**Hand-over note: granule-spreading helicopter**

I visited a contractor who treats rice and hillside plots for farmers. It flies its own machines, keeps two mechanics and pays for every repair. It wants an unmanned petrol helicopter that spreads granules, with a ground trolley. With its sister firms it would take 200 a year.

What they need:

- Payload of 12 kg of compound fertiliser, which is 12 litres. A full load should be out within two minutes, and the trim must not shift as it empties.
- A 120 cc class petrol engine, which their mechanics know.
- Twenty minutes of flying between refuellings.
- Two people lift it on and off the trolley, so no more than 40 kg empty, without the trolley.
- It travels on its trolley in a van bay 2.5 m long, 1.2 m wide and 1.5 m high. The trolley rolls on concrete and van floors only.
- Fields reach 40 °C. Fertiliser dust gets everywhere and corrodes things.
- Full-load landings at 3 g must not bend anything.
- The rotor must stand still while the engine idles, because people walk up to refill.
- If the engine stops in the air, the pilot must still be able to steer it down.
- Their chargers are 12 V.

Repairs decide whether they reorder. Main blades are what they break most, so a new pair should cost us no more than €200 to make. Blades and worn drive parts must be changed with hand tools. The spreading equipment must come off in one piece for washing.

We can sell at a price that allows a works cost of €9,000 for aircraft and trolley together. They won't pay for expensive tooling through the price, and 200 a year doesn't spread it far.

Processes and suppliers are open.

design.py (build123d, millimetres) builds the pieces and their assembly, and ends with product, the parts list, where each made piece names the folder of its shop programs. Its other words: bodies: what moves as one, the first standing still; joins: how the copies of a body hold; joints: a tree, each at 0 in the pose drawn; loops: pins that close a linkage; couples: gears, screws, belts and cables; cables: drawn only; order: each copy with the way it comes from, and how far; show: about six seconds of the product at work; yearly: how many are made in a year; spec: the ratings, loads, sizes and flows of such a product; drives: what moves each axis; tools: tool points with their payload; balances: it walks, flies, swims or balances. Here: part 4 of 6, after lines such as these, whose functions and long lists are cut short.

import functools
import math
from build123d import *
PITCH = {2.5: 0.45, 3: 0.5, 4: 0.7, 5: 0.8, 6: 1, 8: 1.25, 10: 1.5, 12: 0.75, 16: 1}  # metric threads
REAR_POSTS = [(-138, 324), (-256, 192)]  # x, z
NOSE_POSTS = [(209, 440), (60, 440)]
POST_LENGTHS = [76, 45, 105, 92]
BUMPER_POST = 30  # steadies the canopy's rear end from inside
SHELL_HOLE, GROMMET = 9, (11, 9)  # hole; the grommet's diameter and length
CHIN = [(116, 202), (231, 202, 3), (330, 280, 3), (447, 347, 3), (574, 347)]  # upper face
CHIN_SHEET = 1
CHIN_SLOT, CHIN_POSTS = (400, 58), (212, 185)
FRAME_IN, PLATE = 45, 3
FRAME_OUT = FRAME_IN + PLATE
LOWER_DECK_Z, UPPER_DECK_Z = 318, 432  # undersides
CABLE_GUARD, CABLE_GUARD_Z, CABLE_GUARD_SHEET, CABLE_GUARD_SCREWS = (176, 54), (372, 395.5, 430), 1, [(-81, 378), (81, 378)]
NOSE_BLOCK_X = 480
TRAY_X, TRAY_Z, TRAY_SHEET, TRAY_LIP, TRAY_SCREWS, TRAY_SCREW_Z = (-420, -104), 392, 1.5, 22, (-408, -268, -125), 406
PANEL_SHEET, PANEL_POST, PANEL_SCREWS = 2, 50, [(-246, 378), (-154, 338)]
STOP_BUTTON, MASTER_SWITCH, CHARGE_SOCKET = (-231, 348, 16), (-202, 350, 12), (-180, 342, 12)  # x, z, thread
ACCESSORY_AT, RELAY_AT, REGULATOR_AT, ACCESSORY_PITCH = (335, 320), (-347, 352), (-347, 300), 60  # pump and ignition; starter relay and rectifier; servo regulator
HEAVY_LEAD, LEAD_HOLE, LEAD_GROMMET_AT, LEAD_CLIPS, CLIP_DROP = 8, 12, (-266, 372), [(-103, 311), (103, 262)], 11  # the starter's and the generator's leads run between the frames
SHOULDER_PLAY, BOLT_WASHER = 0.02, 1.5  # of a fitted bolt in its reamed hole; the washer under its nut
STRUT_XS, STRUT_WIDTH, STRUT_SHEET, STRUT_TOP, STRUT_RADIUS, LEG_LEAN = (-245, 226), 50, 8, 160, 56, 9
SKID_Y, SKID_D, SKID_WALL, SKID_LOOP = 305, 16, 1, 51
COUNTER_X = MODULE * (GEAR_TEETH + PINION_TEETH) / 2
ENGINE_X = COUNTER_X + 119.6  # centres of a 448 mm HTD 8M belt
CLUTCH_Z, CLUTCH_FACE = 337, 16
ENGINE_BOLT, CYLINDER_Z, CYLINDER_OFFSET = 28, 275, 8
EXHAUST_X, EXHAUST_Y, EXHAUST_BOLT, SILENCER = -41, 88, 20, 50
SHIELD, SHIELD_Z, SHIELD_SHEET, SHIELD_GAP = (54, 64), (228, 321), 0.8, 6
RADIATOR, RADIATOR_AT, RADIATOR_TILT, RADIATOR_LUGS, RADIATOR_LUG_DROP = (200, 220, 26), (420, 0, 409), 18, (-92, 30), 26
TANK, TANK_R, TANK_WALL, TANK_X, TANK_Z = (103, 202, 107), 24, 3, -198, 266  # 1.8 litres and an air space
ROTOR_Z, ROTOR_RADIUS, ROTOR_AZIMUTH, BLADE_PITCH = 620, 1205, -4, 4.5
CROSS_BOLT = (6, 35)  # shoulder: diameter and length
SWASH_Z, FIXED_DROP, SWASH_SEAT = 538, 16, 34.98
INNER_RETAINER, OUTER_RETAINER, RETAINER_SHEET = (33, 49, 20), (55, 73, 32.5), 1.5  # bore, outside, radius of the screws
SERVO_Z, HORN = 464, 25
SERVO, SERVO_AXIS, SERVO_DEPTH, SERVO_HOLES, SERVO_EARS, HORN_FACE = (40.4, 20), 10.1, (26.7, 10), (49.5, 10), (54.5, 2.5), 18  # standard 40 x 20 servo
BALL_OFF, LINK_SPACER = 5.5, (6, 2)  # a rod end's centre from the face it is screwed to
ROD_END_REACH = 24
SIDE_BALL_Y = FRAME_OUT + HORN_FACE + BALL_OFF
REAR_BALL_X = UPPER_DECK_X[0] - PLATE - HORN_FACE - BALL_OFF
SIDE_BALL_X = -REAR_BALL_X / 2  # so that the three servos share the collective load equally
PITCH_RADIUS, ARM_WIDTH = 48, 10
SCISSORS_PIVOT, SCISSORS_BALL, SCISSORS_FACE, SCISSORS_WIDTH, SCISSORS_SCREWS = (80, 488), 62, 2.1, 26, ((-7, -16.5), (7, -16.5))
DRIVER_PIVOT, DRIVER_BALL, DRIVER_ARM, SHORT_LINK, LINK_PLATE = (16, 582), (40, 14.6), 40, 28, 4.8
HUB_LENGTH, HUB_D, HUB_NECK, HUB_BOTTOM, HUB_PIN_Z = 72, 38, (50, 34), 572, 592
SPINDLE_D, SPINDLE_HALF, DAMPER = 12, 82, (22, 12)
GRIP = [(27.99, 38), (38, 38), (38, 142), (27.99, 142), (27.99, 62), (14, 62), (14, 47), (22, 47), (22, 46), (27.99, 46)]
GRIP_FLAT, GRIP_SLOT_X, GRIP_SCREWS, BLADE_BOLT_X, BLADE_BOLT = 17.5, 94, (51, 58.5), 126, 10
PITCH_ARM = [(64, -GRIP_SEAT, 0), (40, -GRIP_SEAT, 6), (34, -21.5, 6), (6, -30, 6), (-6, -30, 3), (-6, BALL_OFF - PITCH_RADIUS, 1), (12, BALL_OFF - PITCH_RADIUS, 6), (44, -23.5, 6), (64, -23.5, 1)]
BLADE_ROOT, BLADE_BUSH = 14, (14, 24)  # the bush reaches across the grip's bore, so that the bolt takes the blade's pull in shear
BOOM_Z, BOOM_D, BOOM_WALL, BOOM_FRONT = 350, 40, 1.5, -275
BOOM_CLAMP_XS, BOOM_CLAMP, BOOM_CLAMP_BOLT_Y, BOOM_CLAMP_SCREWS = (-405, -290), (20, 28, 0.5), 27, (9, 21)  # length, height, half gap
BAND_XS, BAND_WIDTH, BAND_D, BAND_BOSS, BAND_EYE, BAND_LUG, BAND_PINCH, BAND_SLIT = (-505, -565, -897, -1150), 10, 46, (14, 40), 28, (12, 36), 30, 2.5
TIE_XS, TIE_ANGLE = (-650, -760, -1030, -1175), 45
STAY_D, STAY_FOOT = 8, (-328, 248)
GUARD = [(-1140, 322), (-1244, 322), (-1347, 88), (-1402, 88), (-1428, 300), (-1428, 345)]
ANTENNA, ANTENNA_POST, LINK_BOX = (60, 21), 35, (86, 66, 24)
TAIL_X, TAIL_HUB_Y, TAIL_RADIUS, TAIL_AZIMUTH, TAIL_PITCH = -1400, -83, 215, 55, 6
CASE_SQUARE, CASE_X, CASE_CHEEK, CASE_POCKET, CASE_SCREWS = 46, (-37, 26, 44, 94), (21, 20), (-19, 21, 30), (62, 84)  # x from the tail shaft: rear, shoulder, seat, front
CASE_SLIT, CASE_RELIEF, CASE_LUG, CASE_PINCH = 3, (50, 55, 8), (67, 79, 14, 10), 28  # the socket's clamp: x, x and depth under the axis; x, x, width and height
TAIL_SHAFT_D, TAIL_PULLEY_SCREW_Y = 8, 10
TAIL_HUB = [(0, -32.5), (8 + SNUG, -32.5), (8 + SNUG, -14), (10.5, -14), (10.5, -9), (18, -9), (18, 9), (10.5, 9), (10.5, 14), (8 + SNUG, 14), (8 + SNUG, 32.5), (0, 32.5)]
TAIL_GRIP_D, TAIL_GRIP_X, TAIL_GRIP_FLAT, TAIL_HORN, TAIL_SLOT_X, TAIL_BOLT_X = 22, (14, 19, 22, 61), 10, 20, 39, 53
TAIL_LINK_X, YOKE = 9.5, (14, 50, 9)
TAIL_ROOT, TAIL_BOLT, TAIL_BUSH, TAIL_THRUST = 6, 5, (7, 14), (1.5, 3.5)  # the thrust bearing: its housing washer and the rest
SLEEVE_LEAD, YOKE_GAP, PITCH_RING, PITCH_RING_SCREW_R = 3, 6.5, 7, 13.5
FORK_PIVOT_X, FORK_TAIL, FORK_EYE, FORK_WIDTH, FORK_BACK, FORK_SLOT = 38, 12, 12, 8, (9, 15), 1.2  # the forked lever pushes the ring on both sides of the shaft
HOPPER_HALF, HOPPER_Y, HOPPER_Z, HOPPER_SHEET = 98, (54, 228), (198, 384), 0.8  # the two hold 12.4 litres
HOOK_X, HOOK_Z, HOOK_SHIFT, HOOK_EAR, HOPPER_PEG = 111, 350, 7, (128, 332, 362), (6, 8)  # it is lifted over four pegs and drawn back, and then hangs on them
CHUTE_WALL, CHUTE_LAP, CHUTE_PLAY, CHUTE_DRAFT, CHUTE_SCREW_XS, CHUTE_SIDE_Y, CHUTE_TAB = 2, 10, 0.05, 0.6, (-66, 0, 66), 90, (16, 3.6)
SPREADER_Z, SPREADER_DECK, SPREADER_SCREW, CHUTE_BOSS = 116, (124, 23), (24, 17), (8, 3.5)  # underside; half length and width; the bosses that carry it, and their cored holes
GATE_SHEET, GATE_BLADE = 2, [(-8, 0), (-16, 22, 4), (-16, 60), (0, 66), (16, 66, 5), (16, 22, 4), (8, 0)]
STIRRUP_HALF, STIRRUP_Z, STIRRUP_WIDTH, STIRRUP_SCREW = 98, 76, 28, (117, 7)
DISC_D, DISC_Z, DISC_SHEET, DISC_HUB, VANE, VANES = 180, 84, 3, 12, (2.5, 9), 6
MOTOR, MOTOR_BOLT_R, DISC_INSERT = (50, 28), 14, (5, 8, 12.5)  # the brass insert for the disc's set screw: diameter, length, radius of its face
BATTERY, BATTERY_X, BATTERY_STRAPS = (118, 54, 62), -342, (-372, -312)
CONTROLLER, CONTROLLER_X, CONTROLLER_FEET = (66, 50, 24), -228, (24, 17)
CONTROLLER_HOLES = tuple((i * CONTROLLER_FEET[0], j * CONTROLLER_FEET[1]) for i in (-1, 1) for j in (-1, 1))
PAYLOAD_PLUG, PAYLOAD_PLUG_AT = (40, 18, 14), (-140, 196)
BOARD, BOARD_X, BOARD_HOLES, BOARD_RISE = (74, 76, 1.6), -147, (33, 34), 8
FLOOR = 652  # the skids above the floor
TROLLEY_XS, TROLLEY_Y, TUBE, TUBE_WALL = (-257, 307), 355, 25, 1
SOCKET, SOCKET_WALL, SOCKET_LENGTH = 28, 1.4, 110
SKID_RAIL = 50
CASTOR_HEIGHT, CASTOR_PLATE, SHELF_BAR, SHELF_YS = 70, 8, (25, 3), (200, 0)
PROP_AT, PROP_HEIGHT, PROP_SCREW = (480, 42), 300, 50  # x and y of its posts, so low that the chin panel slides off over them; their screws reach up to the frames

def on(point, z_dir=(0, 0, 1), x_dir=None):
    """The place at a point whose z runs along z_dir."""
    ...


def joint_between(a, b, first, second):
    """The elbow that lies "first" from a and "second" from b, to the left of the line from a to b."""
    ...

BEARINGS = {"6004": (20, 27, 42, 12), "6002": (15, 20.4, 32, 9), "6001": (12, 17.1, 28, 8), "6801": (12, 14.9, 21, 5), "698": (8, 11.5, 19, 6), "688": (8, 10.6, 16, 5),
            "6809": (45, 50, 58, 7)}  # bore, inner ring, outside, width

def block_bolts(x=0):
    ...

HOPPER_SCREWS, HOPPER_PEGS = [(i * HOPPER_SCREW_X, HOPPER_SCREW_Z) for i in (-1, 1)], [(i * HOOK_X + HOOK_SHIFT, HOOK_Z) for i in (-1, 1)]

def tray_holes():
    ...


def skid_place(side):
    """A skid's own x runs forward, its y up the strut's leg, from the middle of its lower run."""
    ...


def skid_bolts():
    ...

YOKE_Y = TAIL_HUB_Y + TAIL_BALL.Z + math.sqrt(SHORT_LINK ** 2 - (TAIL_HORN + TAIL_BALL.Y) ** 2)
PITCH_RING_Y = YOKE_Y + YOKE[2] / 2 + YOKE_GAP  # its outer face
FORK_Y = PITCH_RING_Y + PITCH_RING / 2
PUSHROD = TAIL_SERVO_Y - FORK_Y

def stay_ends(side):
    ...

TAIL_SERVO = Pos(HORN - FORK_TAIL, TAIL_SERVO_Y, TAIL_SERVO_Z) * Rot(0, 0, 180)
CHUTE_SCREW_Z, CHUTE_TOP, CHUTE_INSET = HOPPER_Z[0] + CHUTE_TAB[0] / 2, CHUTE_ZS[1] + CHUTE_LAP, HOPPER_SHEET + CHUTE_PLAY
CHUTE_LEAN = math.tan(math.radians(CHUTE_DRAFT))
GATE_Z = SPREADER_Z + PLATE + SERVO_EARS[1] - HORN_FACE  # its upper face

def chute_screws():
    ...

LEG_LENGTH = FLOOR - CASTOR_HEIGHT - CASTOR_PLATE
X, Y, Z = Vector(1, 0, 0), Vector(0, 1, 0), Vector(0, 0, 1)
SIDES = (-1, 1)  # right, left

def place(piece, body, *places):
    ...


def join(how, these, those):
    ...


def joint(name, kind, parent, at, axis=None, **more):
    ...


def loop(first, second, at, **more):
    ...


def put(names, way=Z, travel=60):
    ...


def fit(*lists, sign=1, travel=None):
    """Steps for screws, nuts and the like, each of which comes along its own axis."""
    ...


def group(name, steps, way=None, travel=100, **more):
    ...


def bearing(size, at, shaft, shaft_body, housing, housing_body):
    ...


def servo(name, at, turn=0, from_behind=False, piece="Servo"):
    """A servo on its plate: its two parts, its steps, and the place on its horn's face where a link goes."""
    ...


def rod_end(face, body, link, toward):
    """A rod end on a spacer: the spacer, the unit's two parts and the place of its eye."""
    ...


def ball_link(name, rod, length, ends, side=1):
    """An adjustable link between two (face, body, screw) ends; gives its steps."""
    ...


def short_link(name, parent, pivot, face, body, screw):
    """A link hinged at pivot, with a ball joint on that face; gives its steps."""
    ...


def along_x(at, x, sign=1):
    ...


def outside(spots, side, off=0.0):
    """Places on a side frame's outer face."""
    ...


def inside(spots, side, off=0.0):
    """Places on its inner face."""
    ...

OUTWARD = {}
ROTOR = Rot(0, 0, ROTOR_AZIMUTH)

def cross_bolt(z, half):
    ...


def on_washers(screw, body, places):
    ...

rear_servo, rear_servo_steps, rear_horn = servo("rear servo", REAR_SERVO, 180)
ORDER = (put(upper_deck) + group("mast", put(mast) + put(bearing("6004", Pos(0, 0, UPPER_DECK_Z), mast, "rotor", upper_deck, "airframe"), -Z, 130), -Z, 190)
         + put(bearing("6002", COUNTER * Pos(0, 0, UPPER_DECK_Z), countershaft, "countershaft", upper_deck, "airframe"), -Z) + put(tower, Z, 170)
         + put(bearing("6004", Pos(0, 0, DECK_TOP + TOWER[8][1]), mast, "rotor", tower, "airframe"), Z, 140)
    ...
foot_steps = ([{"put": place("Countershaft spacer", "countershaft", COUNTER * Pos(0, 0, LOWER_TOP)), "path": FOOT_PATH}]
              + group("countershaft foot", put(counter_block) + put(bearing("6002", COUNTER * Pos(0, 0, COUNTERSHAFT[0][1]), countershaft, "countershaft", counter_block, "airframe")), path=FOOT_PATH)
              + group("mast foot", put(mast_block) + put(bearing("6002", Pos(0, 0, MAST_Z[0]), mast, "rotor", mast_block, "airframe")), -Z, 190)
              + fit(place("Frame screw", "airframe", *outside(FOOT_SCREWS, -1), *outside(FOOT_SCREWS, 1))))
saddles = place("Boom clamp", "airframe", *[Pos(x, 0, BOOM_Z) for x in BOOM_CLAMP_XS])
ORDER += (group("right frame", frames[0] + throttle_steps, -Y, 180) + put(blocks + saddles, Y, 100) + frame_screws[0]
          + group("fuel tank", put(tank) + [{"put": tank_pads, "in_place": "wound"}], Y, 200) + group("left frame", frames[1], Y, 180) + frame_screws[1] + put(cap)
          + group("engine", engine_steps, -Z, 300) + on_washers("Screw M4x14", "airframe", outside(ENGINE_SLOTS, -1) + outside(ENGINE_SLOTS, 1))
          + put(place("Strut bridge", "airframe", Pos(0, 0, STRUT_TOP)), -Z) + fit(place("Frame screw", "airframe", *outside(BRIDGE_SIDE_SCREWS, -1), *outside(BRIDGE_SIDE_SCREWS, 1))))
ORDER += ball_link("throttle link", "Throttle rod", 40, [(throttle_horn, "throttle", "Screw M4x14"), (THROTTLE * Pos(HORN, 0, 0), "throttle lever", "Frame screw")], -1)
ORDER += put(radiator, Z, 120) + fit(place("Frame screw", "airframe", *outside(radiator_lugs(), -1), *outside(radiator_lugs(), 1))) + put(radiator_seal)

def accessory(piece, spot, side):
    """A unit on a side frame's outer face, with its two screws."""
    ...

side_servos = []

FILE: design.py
for side, name in zip(SIDES, ("right servo", "left servo")):
    unit, steps, horn = servo(name, on((SIDE_BALL_X + HORN, side * FRAME_OUT, SERVO_Z), Y * side, -X))
    side_servos.append((name, unit, horn))
    silencer = on((ENGINE_X + EXHAUST_X, side * EXHAUST_Y, CYLINDER_Z), -X, -Y)
    shield, shield_spacers = place("Heat shield", "airframe", Pos(0, side * EXHAUST_Y, 0)), place("Shield spacer", "airframe", *[silencer * Pos(i * EXHAUST_BOLT, 0, SILENCER) for i in SIDES])
    ORDER += (steps + put(place("Silencer", "airframe", silencer), -X, 30)
              + group(f"shield {side}", put(shield) + put(shield_spacers, X), -X, 70)
              + fit(place("Silencer bolt", "airframe", *[silencer * Pos(i * EXHAUST_BOLT, 0, SILENCER + SHIELD_GAP + SHIELD_SHEET) for i in SIDES]), travel=70)
              + put(place("Cable guard", "airframe", Rot(0, 0, 90 - 90 * side)), Y * side) + fit(place("Screw M4x6", "airframe", *outside(CABLE_GUARD_SCREWS, side, CABLE_GUARD_SHEET)))
              + accessory("Coolant pump" if side > 0 else "Ignition unit", ACCESSORY_AT, side) + accessory("Starter relay" if side > 0 else "Rectifier", RELAY_AT, side))
ORDER += accessory("Servo regulator", REGULATOR_AT, 1)

# Landing gear and chin
struts = place("Strut", "airframe", *[Pos(x, 0, 0) for x in STRUT_XS])
ORDER += put(struts, -Z) + fit(place("Strut bolt", "airframe", *[on((x, y, STRUT_TOP - STRUT_SHEET), -Z) for at in STRUT_XS for x, y in block_bolts(at)]))
skids = []
for side in SIDES:
    skids += place("Skid", "airframe", skid_place(side))
    heads = [skid_place(side) * on((x, y, -side * SKID_D / 2), Z * -side) for x, y in skid_bolts()]
    ORDER += (put(skids[-1:], Y * side) + fit(place("Skid sleeve", "airframe", *[at * Pos(0, 0, -SKID_D) for at in heads])) + on_washers("Screw M4x35", "airframe", heads)
              + fit(place("Lock nut M4", "airframe", *[at * on((0, 0, -SKID_D - STRUT_SHEET), -Z) for at in heads])))
chin_posts = [(CHIN_POSTS[0], side * CHIN_POSTS[1]) for side in SIDES]
ORDER += (fit(place("Chin post", "airframe", *[Pos(x, y, STRUT_TOP) for x, y in chin_posts]), place("Lock nut M4", "airframe", *[on((x, y, STRUT_TOP - STRUT_SHEET), -Z) for x, y in chin_posts]), travel=14)
          + put(place("Chin panel", "airframe", Pos()), X, 420)
          + fit(place("Screw M4x8", "airframe", *[Pos(x, y, CHIN[0][1]) for x, y in chin_posts]), place("Chin screw", "airframe", *[on((x, y, CHIN[-1][1] - CHIN_SHEET), -Z) for x, y in block_bolts(NOSE_BLOCK_X)])))

# Boom and tail rotor
CASE = Pos(TAIL_X, 0, BOOM_Z)
TAIL = CASE * on((0, 0, 0), Y, Vector(math.cos(math.radians(TAIL_AZIMUTH)), 0, -math.sin(math.radians(TAIL_AZIMUTH))))
RING = on((TAIL_X, PITCH_RING_Y, BOOM_Z), -Y, X)
joint("tail rotor", "hinge", "airframe", TAIL * Pos(0, 0, TAIL_HUB_Y), -Y)
joint("yoke", "slide", "tail rotor", TAIL * Pos(0, 0, YOKE_Y), range=[-6.5, 6.5])  # 17.5 degrees at the servo give -10 to +22 of pitch
joint("pitch ring", "slide", "airframe", RING, Y, range=[-6.5, 6.5])
loop("yoke", "pitch ring", RING)
boom, case, tail_shaft = place("Boom", "airframe", Pos(0, 0, BOOM_Z)), place("Tail case", "airframe", CASE), place("Tail shaft", "tail rotor", TAIL * Rot(0, 0, 180))
tail_pulley, tail_hub = place("Tail pulley", "tail rotor", TAIL * Rot(0, 0, 180)), place("Tail hub", "tail rotor", TAIL * on((0, 0, TAIL_HUB_Y), X, Z))
yoke, sleeve, pitch_ring = place("Pitch yoke", "yoke", TAIL * Pos(0, 0, YOKE_Y)), place("Slider sleeve", "yoke", TAIL * Pos(0, 0, YOKE_Y - YOKE[2] / 2 - SLEEVE_LEAD)), place("Pitch ring", "pitch ring", RING)
join("press", yoke, sleeve)
tail_servo, tail_servo_steps, tail_horn = servo("tail servo", CASE * TAIL_SERVO)
joint("tail servo", "hinge", "airframe", tail_horn * Pos(-HORN, 0, 0), range=[-17.5, 17.5])
PUSH = on(tail_horn.position + Z * 2.5, Z, -Y)
joint("pushrod", "hinge", "tail servo", PUSH)
FORK = CASE * Pos(FORK_PIVOT_X, FORK_Y, 0)
joint("pitch fork", "hinge", "airframe", FORK)
loop("pushrod", "pitch fork", PUSH * Pos(PUSHROD, 0, 0))
loop("pitch fork", "pitch ring", CASE * Pos(0, FORK_Y, CASE_SQUARE / 2 + 2.5), type="slot", along=list(X))
bands = place("Boom band", "airframe", *[on((x, 0, BOOM_Z), X, Y if x > BAND_XS[3] else -Y) for x in BAND_XS])
bushes = place("Cable bush", "airframe", *[on((x - BAND_WIDTH / 2, 0, BOOM_Z + BAND_EYE), X) for x in BAND_XS[:3]])
join("clamp", bands, boom)
join("press", bushes, bands)
ties = place("Cable tie", "airframe", *[on((x, 0, BOOM_Z), X, Y) * Rot(0, 0, -TIE_ANGLE) for x in TIE_XS])
join("tie", ties, boom)
pinches = [(x, BOOM_Z + (BAND_PINCH if x == BAND_XS[3] else -BAND_PINCH)) for x in BAND_XS if x != BAND_XS[2]]
leg_foot, leg_top = (Vector(x, 0, z) for x, z in GUARD[3:5])
guard, red = place("Tail guard", "airframe", Pos()), place("Guard sleeve", "airframe", on(leg_foot + (leg_top - leg_foot).normalized() * 20, leg_top - leg_foot))
join("glue", red, guard)
tail_hub_steps, tail_link_steps = put(tail_hub), []
for k, turn in enumerate((0, 180), 1):
    body, arm = f"tail grip {k}", TAIL * Pos(0, 0, TAIL_HUB_Y) * Rot(0, 0, turn)
    at, out = arm * Rot(-TAIL_PITCH, 0, 0), arm.x_axis.direction
    grip = place("Tail grip", body, at)
    blade, afterbody, bush = place("Tail blade", body, at), place("Tail afterbody", body, at), place("Tail blade bush", body, at * Pos(TAIL_BOLT_X, 0, -TAIL_BUSH[1] / 2))
    join("glue", afterbody + bush, blade)
    joint(body, "hinge", "tail rotor", at, -out)
    tail_hub_steps += (group(body, put(grip) + put(bearing("688", along_x(at, TAIL_GRIP_X[0]), tail_hub, "tail rotor", grip, body), -out), out)
                       + put(place("Tail thrust washer", body, along_x(at, TAIL_GRIP_X[2])) + place("Tail thrust bearing", "tail rotor", along_x(at, TAIL_GRIP_X[2] + TAIL_THRUST[0])), out)
                       + put(place("Tail grip shim", "tail rotor", along_x(at, TAIL_GRIP_X[2] + sum(TAIL_THRUST))), out) + put(bearing("688", along_x(at, TAIL_HUB[-1][1] - 5), tail_hub, "tail rotor", grip, body), out)
                       + fit(place("Tail end washer", "tail rotor", along_x(at, TAIL_HUB[-1][1])), place("Screw M4x8", "tail rotor", along_x(at, TAIL_HUB[-1][1] + 1)))
                       + group(f"tail blade {k}", put(blade) + put(afterbody, at.y_axis.direction) + fit(bush), out)
                       + fit(place("Tail blade bolt", body, at * on((TAIL_BOLT_X, 0, -TAIL_GRIP_FLAT), -Z)), place("Washer M5", body, at * Pos(TAIL_BOLT_X, 0, TAIL_GRIP_FLAT)),
                             place("Lock nut M4", body, at * Pos(TAIL_BOLT_X, 0, TAIL_GRIP_FLAT + 1))))
    OUTWARD[f"tail link {k}"] = -arm.y_axis.direction
    tail_link_steps += short_link(f"tail link {k}", "yoke", arm * on((TAIL_LINK_X, -TAIL_HORN, YOKE_Y - TAIL_HUB_Y), X), at * on((TAIL_GRIP_X[0], -TAIL_HORN, 0), -X), body, "Screw M4x14")
cheek, ring_screws = CASE_CHEEK[0], [RING * on((side * PITCH_RING_SCREW_R, 0, -PITCH_RING), -Z) for side in SIDES]
PINCH = CASE * Pos((CASE_LUG[0] + CASE_LUG[1]) / 2, 0, -CASE_PINCH)
join("clamp", case, boom)
# The tail belt is endless: it is drawn through the boom and looped over both pulleys before the tail shaft and the countershaft's foot go in. Drawing the boom back tensions it.
tail_steps = (group("tail case", put(case) + group("guard", put(guard) + [{"put": red, "along": guard[0]}], -Z) + fit(place("Set screw M4x5", "airframe", CASE * on((CASE_X[0], 0, -10), -X))), -X, 70)
              + fit(place("Screw M4x20", "airframe", PINCH * on((0, -CASE_LUG[2] / 2, 0), -Y)), place("Lock nut M4", "airframe", PINCH * on((0, CASE_LUG[2] / 2, 0), Y)))
              + put(tail_pulley) + [{"put": place("Tail belt", "airframe", Pos(COUNTER_X, 0, BOOM_Z)), "in_place": "threaded"}]
              + fit(place("Tail shaft spacer", "tail rotor", CASE * on((0, 5 - cheek, 0), Y)), place("Tail shaft shim", "tail rotor", CASE * on((0, cheek - 5, 0), -Y)), sign=-1)
              + put(bearing("688", CASE * on((0, cheek, 0), -Y), tail_shaft, "tail rotor", case, "airframe"), Y)
              + put(bearing("688", CASE * on((0, -cheek, 0), Y), tail_shaft, "tail rotor", case, "airframe"), -Y)
              + put(tail_shaft, -Y, 120) + fit(place("Tail shaft washer", "tail rotor", TAIL * Pos(0, 0, cheek)), place("Screw M4x8", "tail rotor", TAIL * Pos(0, 0, cheek + 1.5)),
                                               place("Set screw M4x4", "tail rotor", TAIL * on((-7.5, 0, TAIL_PULLEY_SCREW_Y), -X)))
              + group("slider", put(sleeve) + group("pitch ring", put(pitch_ring) + put(bearing("6801", RING * Pos(0, 0, -PITCH_RING), sleeve, "yoke", pitch_ring, "pitch ring"), Y)
                                                    + fit(place("Retaining washer", "pitch ring", *ring_screws), place("Screw M2.5x6", "pitch ring", *[at * Pos(0, 0, 0.8) for at in ring_screws])), -Y, 40)
                      + put(place("Slider spacer", "yoke", RING * Pos(0, 0, -2)), -Y) + put(yoke, -Y), -Y, 70)
              + group("tail hub", tail_hub_steps, -Y, 40) + fit(place("Set screw M4x5", "tail rotor", TAIL * on((0, -8.5, TAIL_HUB_Y), -Y)), travel=7) + tail_link_steps)
data_link = place("Data link", "airframe", Pos(sum(BAND_XS[:2]) / 2, 0, BOOM_Z + BAND_BOSS[1]))
caps = place("Boom clamp", "airframe", *[Pos(x, 0, BOOM_Z) * Rot(180, 0, 0) for x in BOOM_CLAMP_XS])
join("clamp", boom * 2, saddles)
clamp_bolts = [(x, side * BOOM_CLAMP_BOLT_Y) for x in BOOM_CLAMP_XS for side in SIDES]
ORDER += (put(boom) + put(caps) + fit(place("Clamp bolt", "airframe", *[Pos(x, y, BOOM_Z + BOOM_CLAMP[1]) for x, y in clamp_bolts]), travel=70)
          + fit(place("Lock nut M5", "airframe", *[on((x, y, BOOM_Z - BOOM_CLAMP[1]), -Z) for x, y in clamp_bolts]), travel=12) + put(bands, -X, 900) + fit(bushes, sign=-1, travel=14)
          + tail_steps + foot_steps + put(place("Tail servo bracket", "airframe", CASE), Y)
          + fit(place("Tail case bolt", "airframe", *[CASE * on((x, -CASE_SQUARE / 2, 0), -Y) for x in CASE_SCREWS]), travel=58)
          + fit(place("Lock nut M4", "airframe", *[CASE * on((x, CASE_SQUARE / 2 + PLATE, 0), Y) for x in CASE_SCREWS])) + [{"put": ties, "in_place": "tied"}]
          + put(place("Pitch fork", "pitch fork", FORK), X, 70)
          + fit(*[place("Pivot screw", body, *[CASE * on((x, FORK_Y, side * (CASE_SQUARE / 2 + 5)), Z * side) for side in SIDES]) for body, x in (("airframe", FORK_PIVOT_X), ("pitch ring", 0))])
          + tail_servo_steps + put(place("Tail pushrod", "pushrod", PUSH))
          + fit(place("Pivot screw", "tail servo", PUSH * Pos(0, 0, 2.5)) + place("Pivot screw", "pitch fork", PUSH * Pos(PUSHROD, 0, 2.5)))
          + fit(place("Set screw M4x8", "airframe", on((BAND_XS[3], 0, BOOM_Z - BAND_BOSS[1]), -Z)),
                place("Screw M4x20", "airframe", *[on((x, -BAND_LUG[0] / 2, z), -Y) for x, z in pinches]), place("Lock nut M4", "airframe", *[on((x, BAND_LUG[0] / 2, z), Y) for x, z in pinches]))
          + put(data_link) + fit(place("Screw M4x30", "airframe", *[Pos(x, 0, BOOM_Z + BAND_BOSS[1] + LINK_BOX[2]) for x in BAND_XS[:2]]),
                           place("Antenna post", "airframe", Pos(BAND_XS[2], 0, BOOM_Z + BAND_BOSS[1])), place("Antenna", "airframe", Pos(BAND_XS[2], 0, BOOM_Z + BAND_BOSS[1] + ANTENNA_POST))))
for side in SIDES:
    top, foot = stay_ends(side)
    way = (foot - top).normalized()
    ends = [rod_end(on(end - Y * side * BALL_OFF, Y * side), "airframe", "airframe", other) for end, other in ((top, foot), (foot, top))]
    studs = place("Stay stud", "airframe", on(top + way * (ROD_END_REACH - 10), -way), on(foot - way * (ROD_END_REACH - 10), way))
    ORDER += (fit(place("Washer M4", "airframe", *outside([STAY_FOOT], side)), ends[0][0] + ends[1][0])
              + group(f"stay {side}", put(place("Boom stay", "airframe", on(top + way * ROD_END_REACH, way))) + fit(studs) + put(ends[0][1], -way) + put(ends[1][1], way), Y * side)
              + fit(place("Screw M4x20", "airframe", on(foot + Y * side * 3.5, Y * side))) + fit(place("Lock nut M4", "airframe", *inside([STAY_FOOT], side)), travel=14))
ORDER += fit(place("Stay bolt", "airframe", on(stay_ends(-1)[0] - Y * 3.5, -Y)), place("Lock nut M4", "airframe", on(stay_ends(1)[0] + Y * 3.5, Y)))

# Avionics
TRAY_TOP = TRAY_Z + TRAY_SHEET
feet, posts = tray_holes()
tray, battery = place("Tray", "airframe", Pos(0, 0, TRAY_Z)), place("Battery", "airframe", Pos(BATTERY_X, 0, TRAY_TOP))
tray_nuts = place("Clinch nut", "airframe", *[on((x, side * (FRAME_IN - TRAY_SHEET), TRAY_SCREW_Z), Y * -side) for x in TRAY_SCREWS for side in SIDES])
battery_straps = place("Battery strap", "airframe", *[on((x, 0, TRAY_Z + (BATTERY[2] + TRAY_SHEET) / 2), X, Y) for x in BATTERY_STRAPS])
taped = place("Receiver", "airframe", on((TANK_X, FRAME_OUT, 399), Y, X))
taped += place("Payload plug", "airframe", on((PAYLOAD_PLUG_AT[0], FRAME_OUT, PAYLOAD_PLUG_AT[1]), Y, Z))
tray_screws = [[at for side in SIDES for at in outside([(x, TRAY_SCREW_Z) for x in xs], side)] for xs in (TRAY_SCREWS[:1], TRAY_SCREWS[1:])]
join("press", tray_nuts, tray)
join("tie", battery_straps, battery)
join("glue", taped, ["Side frame-2"])  # foam tape
ORDER += (group("tray", put(tray) + fit(tray_nuts, travel=10)
                + group("controller", put(place("Flight controller", "airframe", Pos(CONTROLLER_X, 0, TRAY_TOP + 10))) + put(place("Controller mount", "airframe", *[Pos(x, y, TRAY_TOP) for x, y in feet]), -Z), Z)
                + fit(place("Screw M4x6", "airframe", *[on((x, y, TRAY_Z), -Z) for x, y in feet]), place("Board post", "airframe", *[Pos(x, y, TRAY_TOP) for x, y in posts]),
                      place("Lock nut M3", "airframe", *[on((x, y, TRAY_Z), -Z) for x, y in posts]), place("Power board", "airframe", Pos(BOARD_X, 0, TRAY_TOP + BOARD_RISE)),
                      place("Servo screw", "airframe", *[Pos(x, y, TRAY_TOP + BOARD_RISE + BOARD[2]) for x, y in posts[:4]]), battery) + [{"put": battery_straps, "in_place": "tied"}], Z)
          + fit(place("Screw M4x8", "airframe", *tray_screws[1]), place("Bumper post", "airframe", *tray_screws[0]), taped)
          + fit(place("Bumper", "airframe", *[at * on((0, 0, BUMPER_POST + 10), -Z) for at in tray_screws[0]]), sign=-1))
for side in SIDES:
    ORDER += (fit(place("Lead clip", "airframe", *[on((x, side * FRAME_IN, z), Y * -side, X * side) for x, z in LEAD_CLIPS]), travel=14) + fit(place("Frame screw", "airframe", *outside(LEAD_CLIPS, side)))
              + fit(place("Lock nut M4", "airframe", *inside(LEAD_CLIPS, side, 1.6)), travel=14))
PANEL_BACK = FRAME_OUT + PANEL_POST
stop_at, master_at, socket_at = (on((x, PANEL_BACK, z), Y, X) for x, z, _ in (STOP_BUTTON, MASTER_SWITCH, CHARGE_SOCKET))
ORDER += (fit(place("Panel post", "airframe", *outside(PANEL_SCREWS, 1)))
          + group("switch panel", put(place("Switch panel", "airframe", Pos(0, PANEL_BACK + PANEL_SHEET, 0) * Rot(90, 0, 0)))
                  + fit(place("Switch", "airframe", master_at), place("Charge socket", "airframe", socket_at), sign=-1)
                  + fit(place("Switch nut", "airframe", *[at * Pos(0, 0, PANEL_SHEET) for at in (master_at, socket_at)]), place("Stop button", "airframe", stop_at * Pos(0, 0, PANEL_SHEET)),
                        place("Button nut", "airframe", stop_at * Rot(180, 0, 0))), Y)
          + fit(place("Screw M4x8", "airframe", *outside(PANEL_SCREWS, 1, PANEL_POST + PANEL_SHEET))))

# Swashplate and rotor head
SWASH, FIXED, HEAD = ROTOR * Pos(0, 0, SWASH_Z), Pos(0, 0, SWASH_Z - FIXED_DROP), ROTOR * Pos(0, 0, ROTOR_Z)
joint("swash lift", "slide", "rotor", SWASH, range=[-12, 12])  # 27 degrees at the servos give 13 of blade pitch each way, shared by collective and cyclic
joint("swash tilt", "ball", "swash lift", SWASH)
joint("swash ring", "hinge", "swash tilt", FIXED)
turning, fixed = place("Turning ring", "swash tilt", SWASH), place("Fixed ring", "swash ring", FIXED)
swash_ball = place("Swash ball", "swash lift", SWASH) + place("Swash ball race", "swash tilt", SWASH)
join("press", swash_ball[1:], turning)


def retainer(piece, body, at, radius):
    return fit(place(piece, body, at), place("Screw M2.5x6", body, *[at * spot * Pos(0, 0, RETAINER_SHEET) for spot in PolarLocations(radius, 4, 45)]))


fixed_steps = put(fixed) + put(bearing("6809", FIXED * Pos(0, 0, -2), turning, "swash tilt", fixed, "swash ring")) + retainer("Outer retainer", "swash ring", FIXED * Pos(0, 0, 5), OUTER_RETAINER[2])
ORDER += group("swashplate", put(turning) + put(swash_ball, -Z) + group("fixed ring", fixed_steps, -Z, 30)
               + retainer("Inner retainer", "swash tilt", SWASH * on((0, 0, -FIXED_DROP - 2), -Z), INNER_RETAINER[2]), Z)
knee = joint_between((SCISSORS_BALL, SWASH_Z - FIXED_DROP), SCISSORS_PIVOT, SHORT_LINK, DRIVER_ARM)
SCISSORS = on((SCISSORS_PIVOT[0], SCISSORS_FACE + 2.5, SCISSORS_PIVOT[1]), Y, (knee.X - SCISSORS_PIVOT[0], 0, knee.Y - SCISSORS_PIVOT[1]))
joint("scissors arm", "hinge", "airframe", SCISSORS)
OUTWARD["scissors link"] = -Z
scissors_steps = (fit(place("Driver arm", "scissors arm", SCISSORS), travel=14) + fit(place("Pivot screw", "airframe", SCISSORS * Pos(0, 0, 2.5)), travel=70)
                  + short_link("scissors link", "scissors arm", on((knee.X, ARM_WIDTH / 2 + 4.5, knee.Y), Y), FIXED * on((SCISSORS_BALL, ARM_WIDTH / 2, 0), Y), "swash ring", "Screw M4x16"))

for (name, unit, horn), face in zip(side_servos + [("rear servo", rear_servo, rear_horn)], [on((SIDE_BALL_X, side * (SIDE_BALL_Y - BALL_OFF), 0), Y * side) for side in SIDES] + [on((REAR_BALL_X + BALL_OFF, 0, 0), -X)]):
    joint(name, "hinge", "airframe", horn * Pos(-HORN, 0, 0), -horn.z_axis.direction if horn.y_axis.direction.Z < 0 else None, range=[-27, 27])
    ORDER += ball_link(name + " link", "Servo rod", 30, [(horn, name, "Screw M4x14"), (FIXED * face, "swash ring", "Screw M4x16")])
hub, spindle = place("Rotor hub", "rotor", HEAD), place("Spindle", "rotor", along_x(HEAD, 0))
head_steps, link_steps, blade_steps = put(hub) + put(spindle, HEAD.x_axis.direction, 130), [], []
for k, turn in enumerate((0, 180), 1):
    body, arm, side = f"blade {k}", HEAD * Rot(0, 0, turn), ROTOR * Rot(0, 0, turn)
    at, out = arm * Rot(-BLADE_PITCH, 0, 0), arm.x_axis.direction
    grip, damper = place("Blade grip", body, at), place("Damper", "rotor", along_x(arm, HUB_LENGTH / 2 - DAMPER[1]))
    blade, afterbody, bush = place("Main blade", body, at), place("Blade afterbody", body, at), place("Blade bush", body, at * Pos(BLADE_BOLT_X, 0, -BLADE_BUSH[1] / 2))
    join("press", damper, hub)
    join("press", damper, spindle)
    join("glue", afterbody + bush, blade)
    joint(body, "hinge", "rotor", at, -out)
    joint(body + " cage", "hinge", body, at, -out)
    head_steps += (put(damper, out) + put(place("Damper spacer", "rotor", along_x(arm, HUB_LENGTH / 2)), out)
                   + group(body + " grip", put(grip) + put(bearing("6001", along_x(at, GRIP[0][1]), spindle, "rotor", grip, body), -out) + put(place("Pitch arm", body, at), -at.y_axis.direction)
                           + fit(place("Screw M4x14", body, *[at * on((x, PITCH_ARM[-1][1], 0), -Y) for x in GRIP_SCREWS])), out)
                   + put([place("Thrust bearing " + part, carrier, along_x(at, GRIP[4][1]))[0] for part, carrier in (("housing washer", body), ("balls", body + " cage"), ("shaft washer", "rotor"))], out, 90)
                   + fit(place("Thrust shim", "rotor", along_x(at, SPINDLE_HALF - 9)), place("Grip shim", "rotor", along_x(at, SPINDLE_HALF - 8.5)), travel=90)
                   + put(bearing("6001", along_x(at, SPINDLE_HALF - 8), spindle, "rotor", grip, body), out, 90)
                   + fit(place("Spindle washer", "rotor", along_x(at, SPINDLE_HALF)), place("Spindle bolt", "rotor", along_x(at, SPINDLE_HALF + 3)), travel=90))
    blade_steps += (group(body, put(blade) + put(afterbody, at.y_axis.direction) + fit(bush), out) + fit(place("Blade bolt", body, at * Pos(BLADE_BOLT_X, 0, GRIP_FLAT)), travel=55)
                    + fit(place("Blade bolt washer", body, at * on((BLADE_BOLT_X, 0, -GRIP_FLAT), -Z)), place("Lock nut M8", body, at * on((BLADE_BOLT_X, 0, -GRIP_FLAT - BOLT_WASHER), -Z)), travel=18))
    elbow = joint_between(DRIVER_PIVOT, (DRIVER_BALL[0], SWASH_Z), DRIVER_ARM, SHORT_LINK)
    pivot = side * on((DRIVER_PIVOT[0], HUB_NECK[1] / 2 + 2.5, DRIVER_PIVOT[1]), Y, (elbow.X - DRIVER_PIVOT[0], 0, elbow.Y - DRIVER_PIVOT[1]))
    joint(f"driver arm {k}", "hinge", "rotor", pivot)
    OUTWARD[f"driver link {k}"] = out
    link_steps += (fit(place("Driver arm", f"driver arm {k}", pivot), place("Pivot screw", "rotor", pivot * Pos(0, 0, 2.5)), travel=14)
                   + short_link(f"driver link {k}", f"driver arm {k}", side * on((elbow.X, DRIVER_BALL[1], elbow.Y), -Y), side * on((DRIVER_BALL[0], DRIVER_BALL[1] - 4.5, SWASH_Z), Y), "swash tilt", "Screw M4x16")
                   + ball_link(f"pitch link {k}", "Pitch rod", 55, [(side * on((0, BALL_OFF - PITCH_RADIUS, SWASH_Z), -Y), "swash tilt", "Screw M4x16"), (at * on((0, BALL_OFF - PITCH_RADIUS, 0), -Y), body, "Screw M4x20")]))
ORDER += group("rotor head", head_steps, Z, 50) + cross_bolt(HUB_PIN_Z, HUB_NECK[1] / 2) + link_steps + scissors_steps

# Spreader
gate_servo, gate_steps, gate_horn = servo("gate", on((0, 0, SPREADER_Z + PLATE + SERVO_EARS[1]), -Z, X), from_behind=True, piece="Gate servo")
joint("gate", "hinge", "airframe", gate_horn * Pos(-HORN, 0, 0), range=[0, 45])
joint("disc", "hinge", "airframe", Pos(0, 0, DISC_Z))
motor, disc = place("Spreader motor", "airframe", Pos(0, 0, STIRRUP_Z)) + place("Spreader motor shaft", "disc", Pos(0, 0, STIRRUP_Z)), place("Spreader disc", "disc", Pos(0, 0, DISC_Z))
insert = place("Disc insert", "disc", on((DISC_INSERT[2], 0, DISC_Z + DISC_HUB / 2), X))
join("press", insert, disc)  # set in hot
spreader_steps = put(place("Spreader deck", "airframe", Pos(0, 0, SPREADER_Z + PLATE))) + gate_steps
for turn in (0, 180):
    at = Rot(0, 0, turn)
    wall, back = place("Hopper wall", "airframe", at), place("Hopper back", "airframe", at)
    spacers = place("Hopper spacer", "airframe", *[at * on((x, HOPPER_Y[0], z), -Y) for x, z in HOPPER_SCREWS])
    join("weld", wall + spacers, back)  # TIG
    nuts = place("Lock nut M4", "airframe", *[at * spot * on((0, 0, (CHUTE_TOP - CHUTE_SCREW_Z - 3) * CHUTE_LEAN - CHUTE_INSET - CHUTE_TAB[1]), -Z) for spot in chute_screws()])
    spreader_steps += (group(f"hopper {turn}", put(wall) + put(back, -at.y_axis.direction) + fit(spacers) + put(place("Chute", "airframe", at), -Z)
                             + fit(place("Chute screw", "airframe", *[at * spot for spot in chute_screws()])) + fit(nuts, travel=7), at.y_axis.direction, 60)
                       + fit(place("Chute tapping screw", "airframe", *[at * on((i * SPREADER_SCREW[0], SPREADER_SCREW[1], SPREADER_Z), -Z) for i in SIDES])))
stirrup_bolts = [(i * STIRRUP_SCREW[0], j * STIRRUP_SCREW[1]) for i in SIDES for j in SIDES]
spreader_steps += (put(place("Gate", "gate", Pos(0, 0, GATE_Z - GATE_SHEET)), -Z)
                   + fit(place("Screw M3x8", "gate", gate_horn * Pos(-HORN, 0, GATE_SHEET)), place("Screw M4x6", "gate", gate_horn * Pos(0, 0, GATE_SHEET)))
                   + group("thrower", put(place("Stirrup", "airframe", Pos(0, 0, SPREADER_Z))) + put(motor, -Z)
                           + fit(place("Screw M3x8", "airframe", *[at * Pos(0, 0, STIRRUP_Z + PLATE) for at in PolarLocations(MOTOR_BOLT_R, 4, 45)])) + put(disc)
                           + fit(insert, place("Set screw M4x8", "disc", on((10.5, 0, DISC_Z + DISC_HUB / 2), X))), -Z)
                   + fit(place("Frame screw", "airframe", *[Pos(x, y, SPREADER_Z + PLATE) for x, y in stirrup_bolts]), place("Lock nut M4", "airframe", *[on((x, y, SPREADER_Z - PLATE), -Z) for x, y in stirrup_bolts])))
ORDER += group("spreader", spreader_steps, path=[[HOOK_SHIFT, 0, 0], [0, 0, -270]])
for side in SIDES:
    ORDER += fit(place("Screw M4x14", "airframe", *outside(HOPPER_SCREWS, side, HOPPER_Y[0] + HOPPER_SHEET - FRAME_OUT)))

# Shell and blades
grommets, shell_washers, shell_screws = {}, [], []
for side in SIDES:
    for k, (spot, length) in enumerate(zip(REAR_POSTS + NOSE_POSTS, POST_LENGTHS)):
        ORDER += fit(place(f"Shell post {length} mm", "airframe", *outside([spot], side)))
        grommets.setdefault(side if k < len(REAR_POSTS) else 0, []).extend(place("Grommet", "airframe", *outside([spot], side, length)))
        shell_washers += place("Shell washer", "airframe", *outside([spot], side, length + GROMMET[1]))
        shell_screws += place("Shell screw", "airframe", *outside([spot], side, length + GROMMET[1] + 1))
nose, grille = place("Nose shell", "airframe", Pos()), place("Grille", "airframe", Pos())
join("glue", grille, nose)
ORDER += group("nose", put(nose) + put(grille, -Z, 320) + fit(grommets[0]), path=[[0, 0, 45], [640, 0, 0]])
halves = [place(name, "airframe", Pos()) for name in ("Rear shell right", "Rear shell left")]
spine = place("Spine strip", "airframe", Pos())
join("glue", halves[0] + halves[1], spine)  # on the bench, into one canopy, which comes down behind its posts and slides forward on to them
join("glue", *halves)
ORDER += group("canopy", put(halves[0]) + put(halves[1], Y) + put(spine, -Z, 320) + fit(grommets[-1], grommets[1]), path=[[-165, 0, 0], [0, 0, 300]])
ORDER += fit(shell_washers, shell_screws) + blade_steps

# Trolley, TIG welded. It is ground equipment that the aircraft stands on, held by two straps; it is listed with the airframe's body
LEVELS = (-TUBE / 2, TUBE / 2 - LEG_LENGTH)
corners = [(x, side * TROLLEY_Y) for side in SIDES for x in TROLLEY_XS]
legs = place("Trolley leg", "airframe", *[Pos(x, y, -LEG_LENGTH) for x, y in corners])
sockets = [place("Corner socket", "airframe", *[Pos(x, y, -SOCKET_LENGTH) for x, y in corners[:2]]) + place("Leg socket", "airframe", *[Pos(x, y, -SOCKET_LENGTH) for x, y in corners[2:]]),
           place("Leg socket", "airframe", *[Pos(x, y, -LEG_LENGTH) for x, y in corners])]
plates = place("Castor plate", "airframe", *[Pos(x, y, CASTOR_HEIGHT - FLOOR) for x, y in corners])
join("weld", plates, sockets[1])
levels = []
for z, four in zip(LEVELS, sockets):
    long = place("Side rail", "airframe", *[on((TROLLEY_XS[0] + SOCKET / 2, side * TROLLEY_Y, z), X, Y) for side in SIDES])
    cross = place("Cross rail", "airframe", *[on((x, SOCKET / 2 - TROLLEY_Y, z), Y, X) for x in TROLLEY_XS])
    join("weld", four, legs)
    join("weld", four, [long[0], long[0], long[1], long[1]])
    join("weld", four, cross * 2)
    if z == LEVELS[0]:
        inner = skid_rails = place("Skid rail", "airframe", *[on((TROLLEY_XS[0] + TUBE / 2, side * (TROLLEY_Y - (SOCKET + SKID_RAIL) / 2), z), X, Y) for side in SIDES])
    else:
        inner = place("Shelf bar", "airframe", *[on((TROLLEY_XS[0] - TUBE / 2, y, z + (TUBE + SHELF_BAR[1]) / 2), X, Y) for y in SHELF_YS])
    join("weld", inner * 2, [cross[0], cross[0], cross[1], cross[1]])
    levels.append(put(cross[:1]) + put(inner) + put(cross[1:], X) + put(four, Z, 130) + put(long))
join("rests", skids, skid_rails)
skid_straps = place("Skid strap", "airframe", *[on((0, side * SKID_Y, 0), X * side, Y * side) for side in SIDES])
join("tie", skid_straps, skids)
join("tie", skid_straps, skid_rails)
prop_arms = place("Prop arm", "airframe", *[on((TROLLEY_XS[1] + TUBE / 2, side * PROP_AT[1], LEVELS[0]), X, Y) for side in SIDES])
prop_posts, prop_caps, prop_screws = (place(piece, "airframe", *[Pos(PROP_AT[0], side * PROP_AT[1], z) for side in SIDES])
                                      for piece, z in (("Prop post", 0), ("Prop cap", PROP_HEIGHT), ("Prop screw", PROP_HEIGHT + CASTOR_PLATE)))
join("weld", prop_arms, ["Cross rail-2"])
join("weld", prop_posts, prop_arms)
join("weld", prop_caps, prop_posts)
ORDER += group("trolley", levels[1] + put(plates, -Z) + put(legs, Z, 130) + group("trolley top", levels[0], Z, 130)
               + put(prop_arms, X) + put(prop_posts) + put(prop_caps) + fit(prop_screws, travel=55)
               + put(place("Castor", "airframe", *[Pos(x, y, CASTOR_HEIGHT - FLOOR) for x, y in corners]), -Z), -Z, 100)
ORDER += [{"put": skid_straps, "in_place": "tied"}]


# ---- Pieces
AL_6061, AL_7075, AL_5052, STAINLESS, ALLOY_STEEL = "aluminium 6061-T6", "aluminium 7075-T6", "aluminium 5052-H32", "stainless steel 304", "alloy steel 42CrMo4"
ENGINE_NAME = "petrol engine 120 cc, two-stroke flat twin, water-cooled, 9 kW at 7500 rpm, with 12 V starter motor and 300 W flywheel generator"
SERVO_NAME = "digital servo, standard case, 7.4 V 4 A, 4.8 N m"
GATE_SERVO_NAME = "sealed digital servo, standard case, 12 V 2.5 A, 4.8 N m"
MOTOR_NAME = "flat brushless gear motor 50 mm with driver, 12 V 25 W, 1000 rpm, limited to 8 A"
THRUST_NAME, TAIL_THRUST_NAME = "thrust ball bearing 51201, 12 x 28 x 11", "thrust ball bearing F8-16M, 8 x 16 x 5"
# Fitted bolts: the shoulder's diameter and length, the thread's, the head's diameter and height
SHOULDER_SCREWS = {"Blade bolt": (BLADE_BOLT, 2 * GRIP_FLAT, 8, 13, 16, 7), "Cross bolt": (*CROSS_BOLT, 5, 9.5, 10, 4.5), "Hopper peg": (*HOPPER_PEG, 5, 9.5, 10, 4.5),
                   "Tail blade bolt": (TAIL_BOLT, 2 * TAIL_GRIP_FLAT, 4, 8, 9, 3.5), "Pivot screw": (5, 5, 4, 5, 9, 3)}


def made(folder, material, finish):
    return {"folder": folder, "material": material, "finish": finish}


def unit(name, finish, grams, *threads):
    return {"bought": name, "finish": finish, "grams": grams, **({"threads": list(threads)} if threads else {})}


def female(d, start, way, length):
    return {"male": False, "d": d, "pitch": PITCH[d], "from": list(Vector(start)), "to": list(Vector(start) + way * length)}


def male(d, start, way, length):
    return female(d, start, way, length) | {"male": True}


def spacer(bore, outside, length):
    return unit(f"stainless spacer {bore:g} x {outside:g} x {length:g}", "stainless steel", round((outside ** 2 - bore ** 2) * length * 0.0062, 1))


def sealed_bearing(name, grams):
    bore, _, outside, width = BEARINGS[name]
    return unit(f"ball bearing {name}-2RS, {bore} x {outside} x {width}", "steel", grams)


def hardened(bore, outside, length):
    return spacer(bore, outside, length) | {"bought": f"hardened steel ring {bore:g} x {outside:g} x {length:g}", "finish": "blackened steel"}


def shoulder_screw(piece, finish="blackened steel"):
    d, length, thread, threaded, head, height = SHOULDER_SCREWS[piece]
    return unit(f"shoulder screw {d} x {length:g}, M{thread}", finish, round((d * d * length + thread ** 2 * threaded + 0.8 * head ** 2 * height) * 0.006, 1), male(thread, (0, 0, -length), -Z, threaded))


def standoff(d, length, stud):
    return unit(f"hexagon standoff M{d} x {length}, male and female", "aluminium", round(d * d * length * 0.009, 1), male(d, (0, 0, 0), -Z, stud), female(d, (0, 0, length), -Z, min(10, length - 2)))


PIECES = {
    "Nose shell": made("nose_shell", "ASA", "white paint"),
    "Rear shell right": made("rear_shell_right", "ASA", "white paint"),
    "Rear shell left": made("rear_shell_left", "ASA", "white paint"),
    "Grille": made("grille", "ASA", "#555b66 plastic"),
    "Spine strip": made("spine_strip", "ASA", "white plastic"),
    "Chin panel": made("chin_panel", AL_5052, "white paint"),
    "Side frame": made("side_frame", AL_6061, "black anodised aluminium"),
    "Upper deck": made("upper_deck", AL_6061, "aluminium"),
    "Mast block": made("mast_block", AL_6061, "aluminium"),
    "Bearing block": made("bearing_block", AL_6061, "aluminium"),
    "Engine plate": made("engine_plate", AL_6061, "aluminium"),
    "Clutch bridge": made("clutch_bridge", AL_6061, "aluminium"),
    "Clutch post": made("clutch_post", AL_6061, "aluminium"),
    "Cross block": made("cross_block", AL_6061, "aluminium"),
    "Strut bridge": made("strut_bridge", AL_6061, "aluminium"),
    "Boom clamp": made("boom_clamp", AL_6061, "aluminium"),
    "Tower": made("tower", AL_6061, "aluminium"),
    "Gear hub": made("gear_hub", AL_6061, "aluminium"),
    "Mast collar": made("mast_collar", AL_6061, "aluminium"),
    "Boom band": made("boom_band", AL_6061, "aluminium"),
    "Tail case": made("tail_case", AL_6061, "aluminium"),
    "Servo plate": made("servo_plate", AL_6061, "aluminium"),
    "Spreader deck": made("spreader_deck", AL_6061, "aluminium"),
    "Tray": made("tray", AL_5052, "aluminium"),
    "Switch panel": made("switch_panel", AL_5052, "black anodised aluminium"),
    "Cable guard": made("cable_guard", AL_5052, "aluminium"),
    "Tail servo bracket": made("tail_servo_bracket", AL_5052, "aluminium"),
    "Stirrup": made("stirrup", AL_5052, "aluminium"),
    "Power board": made("power_board", "FR4", "green plastic"),
    "Fuel tank": made("fuel_tank", "HDPE", "#c08a48 plastic"),
    "Strut": made("strut", AL_7075, "#3d4149 paint"),  # bent soft, then hardened to T6
    "Skid": made("skid", STAINLESS, "stainless steel"),
    "Clutch drum": made("clutch_drum", "steel C45", "blackened steel"),
    "Countershaft": made("countershaft", ALLOY_STEEL, "blackened steel"),
    "Tail hub": made("tail_hub", ALLOY_STEEL, "blackened steel"),
    "Mast": made("mast", ALLOY_STEEL, "steel"),
    "Spindle": made("spindle", ALLOY_STEEL, "steel"),
    "Tail shaft": made("tail_shaft", ALLOY_STEEL, "steel"),
    "Main gear": made("main_gear", "acetal (POM)", "black plastic"),
    "Turning ring": made("turning_ring", AL_7075, "aluminium"),
    "Fixed ring": made("fixed_ring", AL_7075, "aluminium"),
    "Rotor hub": made("rotor_hub", AL_7075, "aluminium"),
    "Blade grip": made("blade_grip", AL_7075, "aluminium"),
    "Pitch arm": made("pitch_arm", AL_7075, "aluminium"),
    "Driver arm": made("driver_arm", AL_7075, "aluminium"),
    "Tail grip": made("tail_grip", AL_7075, "aluminium"),
    "Pitch yoke": made("pitch_yoke", AL_7075, "aluminium"),
    "Pitch ring": made("pitch_ring", AL_7075, "aluminium"),
    "Pitch fork": made("pitch_fork", AL_7075, "aluminium"),
    "Tail pushrod": made("tail_pushrod", AL_7075, "aluminium"),
    "Short link": made("short_link", "acetal (POM)", "black plastic"),
    "Scissors bracket": made("scissors_bracket", STAINLESS, "stainless steel"),
    "Slider sleeve": made("slider_sleeve", "phosphor bronze", "bronze"),
    "Main blade": made("main_blade", AL_7075, "white paint"),
    "Blade afterbody": made("blade_afterbody", "spruce", "white paint"),
    "Tail blade": made("tail_blade", AL_7075, "#1d2028 paint"),
    "Tail afterbody": made("tail_afterbody", "spruce", "#1d2028 paint"),
    "Boom": made("boom", AL_6061, "#e6e6ea paint"),
    "Boom stay": made("boom_stay", AL_6061, "black anodised aluminium"),
    "Tail guard": made("tail_guard", AL_6061, "aluminium"),
    "Guard sleeve": made("guard_sleeve", "silicone", "#b5382f rubber"),
    "Heat shield": made("heat_shield", STAINLESS, "stainless steel"),
    "Inner retainer": made("inner_retainer", STAINLESS, "stainless steel"),
    "Outer retainer": made("outer_retainer", STAINLESS, "stainless steel"),
    "Hopper wall": made("hopper_wall", STAINLESS, "stainless steel"),
    "Hopper back": made("hopper_back", STAINLESS, "stainless steel"),
    "Gate": made("gate", STAINLESS, "stainless steel"),
    "Trolley leg": made("trolley_leg", STAINLESS, "stainless steel"),
    "Leg socket": made("leg_socket", STAINLESS, "stainless steel"),
    "Side rail": made("side_rail", STAINLESS, "stainless steel"),
    "Cross rail": made("cross_rail", STAINLESS, "stainless steel"),
    "Skid rail": made("skid_rail", STAINLESS, "stainless steel"),
    "Shelf bar": made("shelf_bar", STAINLESS, "stainless steel"),
    "Castor plate": made("castor_plate", STAINLESS, "stainless steel"),
    "Prop arm": made("prop_arm", STAINLESS, "stainless steel"),
    "Prop post": made("prop_post", STAINLESS, "stainless steel"),
    "Prop cap": made("prop_cap", STAINLESS, "stainless steel"),
    "Corner socket": made("corner_socket", STAINLESS, "#1f4a3c paint"),
    "Chute": made("chute", "ASA", "#8d8a88 plastic"),
    "Spreader disc": made("spreader_disc", "PA12", "#8d8a88 plastic"),
    "Engine": unit(ENGINE_NAME, "aluminium", 5290, *[female(6, (i * ENGINE_BOLT, j * ENGINE_BOLT, LOWER_DECK_Z), -Z, 13) for i in SIDES for j in SIDES],
                   *[female(5, (EXHAUST_X, i * EXHAUST_Y + j * EXHAUST_BOLT, CYLINDER_Z), X, 13) for i in SIDES for j in SIDES]),
    "Crankshaft": unit(ENGINE_NAME, "steel", 110, male(10, (0, 0, CLUTCH_Z + CLUTCH_FACE - 0.5), Z, 7.5)),
    "Throttle lever": unit(ENGINE_NAME, "zinc steel", 8, female(4, (HORN, 0, 0), -Z, 3)),
    "Silencer": unit("canister silencer for a 60 cc cylinder", "stainless steel", 220),
    "Clutch rotor": unit("centrifugal clutch rotor 76 mm, two sprung, lined shoes, in at 3500 rpm", "steel", 260),
    "Radiator": unit("radiator 200 x 220 with shroud, three fans 80 x 38 12 V 24 W, header tank, 1.1 bar pressure cap and thermistor, with its coolant", "aluminium", 1950,
                     *[female(4, (x, j * FRAME_IN, -RADIATOR_LUG_DROP), Y * -j, 10) for x in RADIATOR_LUGS for j in SIDES]),
    "Coolant pump": unit("brushless coolant pump 12 V 10 W", "black plastic", 160),
    "Radiator seal": unit("self-adhesive open-cell foam strip 8 x 20", "black rubber", 12) | {"material": "foam"},
    "Ignition unit": unit("twin ignition unit 6 to 14.4 V 1 A, with tachometer output", "aluminium", 190),
    "Starter relay": unit("starter relay 12 V 150 A with fuse box: starter 100 A, main 40 A, charging 10 A", "black plastic", 170),
    "Rectifier": unit("three-phase rectifier and regulator 14.2 V 25 A, for LiFePO4 batteries", "aluminium", 200),
    "Battery": unit("LiFePO4 starter battery 12.8 V 5 Ah with protection board and thermistor", "#24407a plastic", 750),
    "Flight controller": unit("flight controller with inertial sensors, barometer and governor, 5 V 3 W", "black anodised aluminium", 110, *[female(4, (x, y, 0), Z, 7) for x, y in CONTROLLER_HOLES]),
    "Servo regulator": unit("servo regulator 12 V to 7.4 V 25 A", "#a02020 paint", 55),
    "Receiver": unit("radio receiver 2.4 GHz, 5 V", "black plastic", 20),
    "Data link": unit("compass and data link unit, 5 V 2 W", "aluminium", 130),
    "Antenna": unit("satellite antenna 60 mm, 5 V", "white plastic", 50, male(4, (0, 0, 0), -Z, 8)),
    "Switch": unit("locking toggle switch 12 V 50 A", "black plastic", 30, male(12, (0, 0, 0), Z, 10)),
    "Switch nut": unit("panel nut M12 x 0.75", "nickel", 1.1, female(12, (0, 0, 0), Z, 2.5)),
    "Stop button": unit("latching mushroom stop button 16 mm, normally closed, 12 V 3 A", "red plastic", 18, male(16, (0, 0, 0), -Z, 12)),
    "Button nut": unit("panel nut M16 x 1", "nickel", 2.5, female(16, (0, 0, 0), Z, 3)),
    "Charge socket": unit("keyed charging socket, 2 poles, 12 V 10 A, M12 panel thread", "nickel", 12, male(12, (0, 0, 0), Z, 10)),
    "Servo": unit(SERVO_NAME, "black plastic", 74),
    "Servo output": unit(SERVO_NAME, "steel", 1.7, female(3, (0, 0, HORN_FACE - 2), -Z, 7)),
    "Gate servo": unit(GATE_SERVO_NAME, "black plastic", 74),
    "Gate servo output": unit(GATE_SERVO_NAME, "steel", 1.7, female(3, (0, 0, HORN_FACE - 2), -Z, 7)),
    "Servo horn": unit("splined metal horn, 25 mm, tapped M4", "aluminium", 3.5, female(4, (HORN, 0, HORN_FACE), -Z, 5)),
    "Spreader motor": unit(MOTOR_NAME, "black paint", 240, *[female(3, at.position, -Z, 6) for at in PolarLocations(MOTOR_BOLT_R, 4, 45)]),
    "Spreader motor shaft": unit(MOTOR_NAME, "steel", 8),
    "Drive pulley": unit("timing pulley HTD 8M, 22 teeth, bore 20, keyway", "aluminium", 140, female(4, (10, 0, 17.5), X, 8)),
    "Driven pulley": unit("steel timing pulley HTD 8M, 30 teeth, no flanges, bore 40 N6", "steel", 510),  # steel like the freewheels' rings, so that its fit on them holds when hot
    "Tail drive pulley": unit("timing pulley HTD 5M, 20 teeth, bore 15", "aluminium", 28, female(4, (7.5, 0, 11.5), X, 5.5)),
    "Tail pulley": unit("timing pulley HTD 5M, 19 teeth, bore 8", "aluminium", 24, female(4, (4, 0, 10), X, 4)),
    "Drive belt": unit("high-power timing belt HTD 8M, 20 wide, endless, 448 long, for 150 C", "black rubber", 50) | {"material": "rubber HNBR", "flexible": True},
    "Tail belt": unit("timing belt HTD 5M, 9 wide, made endless with 625 teeth", "black rubber", 100) | {"material": "rubber", "flexible": True},
    "Freewheel": unit("sprag freewheel bearing CSK17, 30 N m", "steel", 70),
    "Pulley key": unit("parallel key DIN 6885 A 6 x 6 x 20", "steel", 5),
    "Bearing 6004 inner ring": sealed_bearing("6004", 17),
    "Bearing 6004 outer ring": sealed_bearing("6004", 52),
    "Bearing 6002 inner ring": sealed_bearing("6002", 7.5),
    "Bearing 6002 outer ring": sealed_bearing("6002", 22.5),
    "Bearing 6001 inner ring": sealed_bearing("6001", 5.3),
    "Bearing 6001 outer ring": sealed_bearing("6001", 16.7),
    "Bearing 6801 inner ring": sealed_bearing("6801", 1.7),
    "Bearing 6801 outer ring": sealed_bearing("6801", 4.3),
    "Bearing 688 inner ring": sealed_bearing("688", 1),
    "Bearing 688 outer ring": sealed_bearing("688", 3),
    "Bearing 698 inner ring": unit("ball bearing 698-ZZ C3, 8 x 19 x 6, high-temperature grease for 200 C", "steel", 2.5),
    "Bearing 698 outer ring": unit("ball bearing 698-ZZ C3, 8 x 19 x 6, high-temperature grease for 200 C", "steel", 4.7),
    "Bearing 6809 inner ring": unit("thin ball bearing 6809-2RS, 45 x 58 x 7", "steel", 16),
    "Bearing 6809 outer ring": unit("thin ball bearing 6809-2RS, 45 x 58 x 7", "steel", 24),
    "Thrust bearing housing washer": unit(THRUST_NAME, "steel", 11.5),
    "Thrust bearing balls": unit(THRUST_NAME, "steel", 8.5),
    "Thrust bearing shaft washer": unit(THRUST_NAME, "steel", 12),
    "Tail thrust washer": unit(TAIL_THRUST_NAME, "steel", 1.4),
    "Tail thrust bearing": unit(TAIL_THRUST_NAME, "steel", 2.5),
    "Swash ball": unit("spherical plain bearing GE20C", "chrome", 33),
    "Swash ball race": unit("spherical plain bearing GE20C", "steel", 32),
    "Ball joint ball": unit("spherical plain bearing GE4C", "chrome", 1.3),
    "Ball joint race": unit("spherical plain bearing GE4C", "steel", 1.7),
    "Rod end": unit("wide-angle ball link M4, bore 4", "zinc steel", 8, female(4, (ROD_END_REACH, 0, 0), -X, 12)),
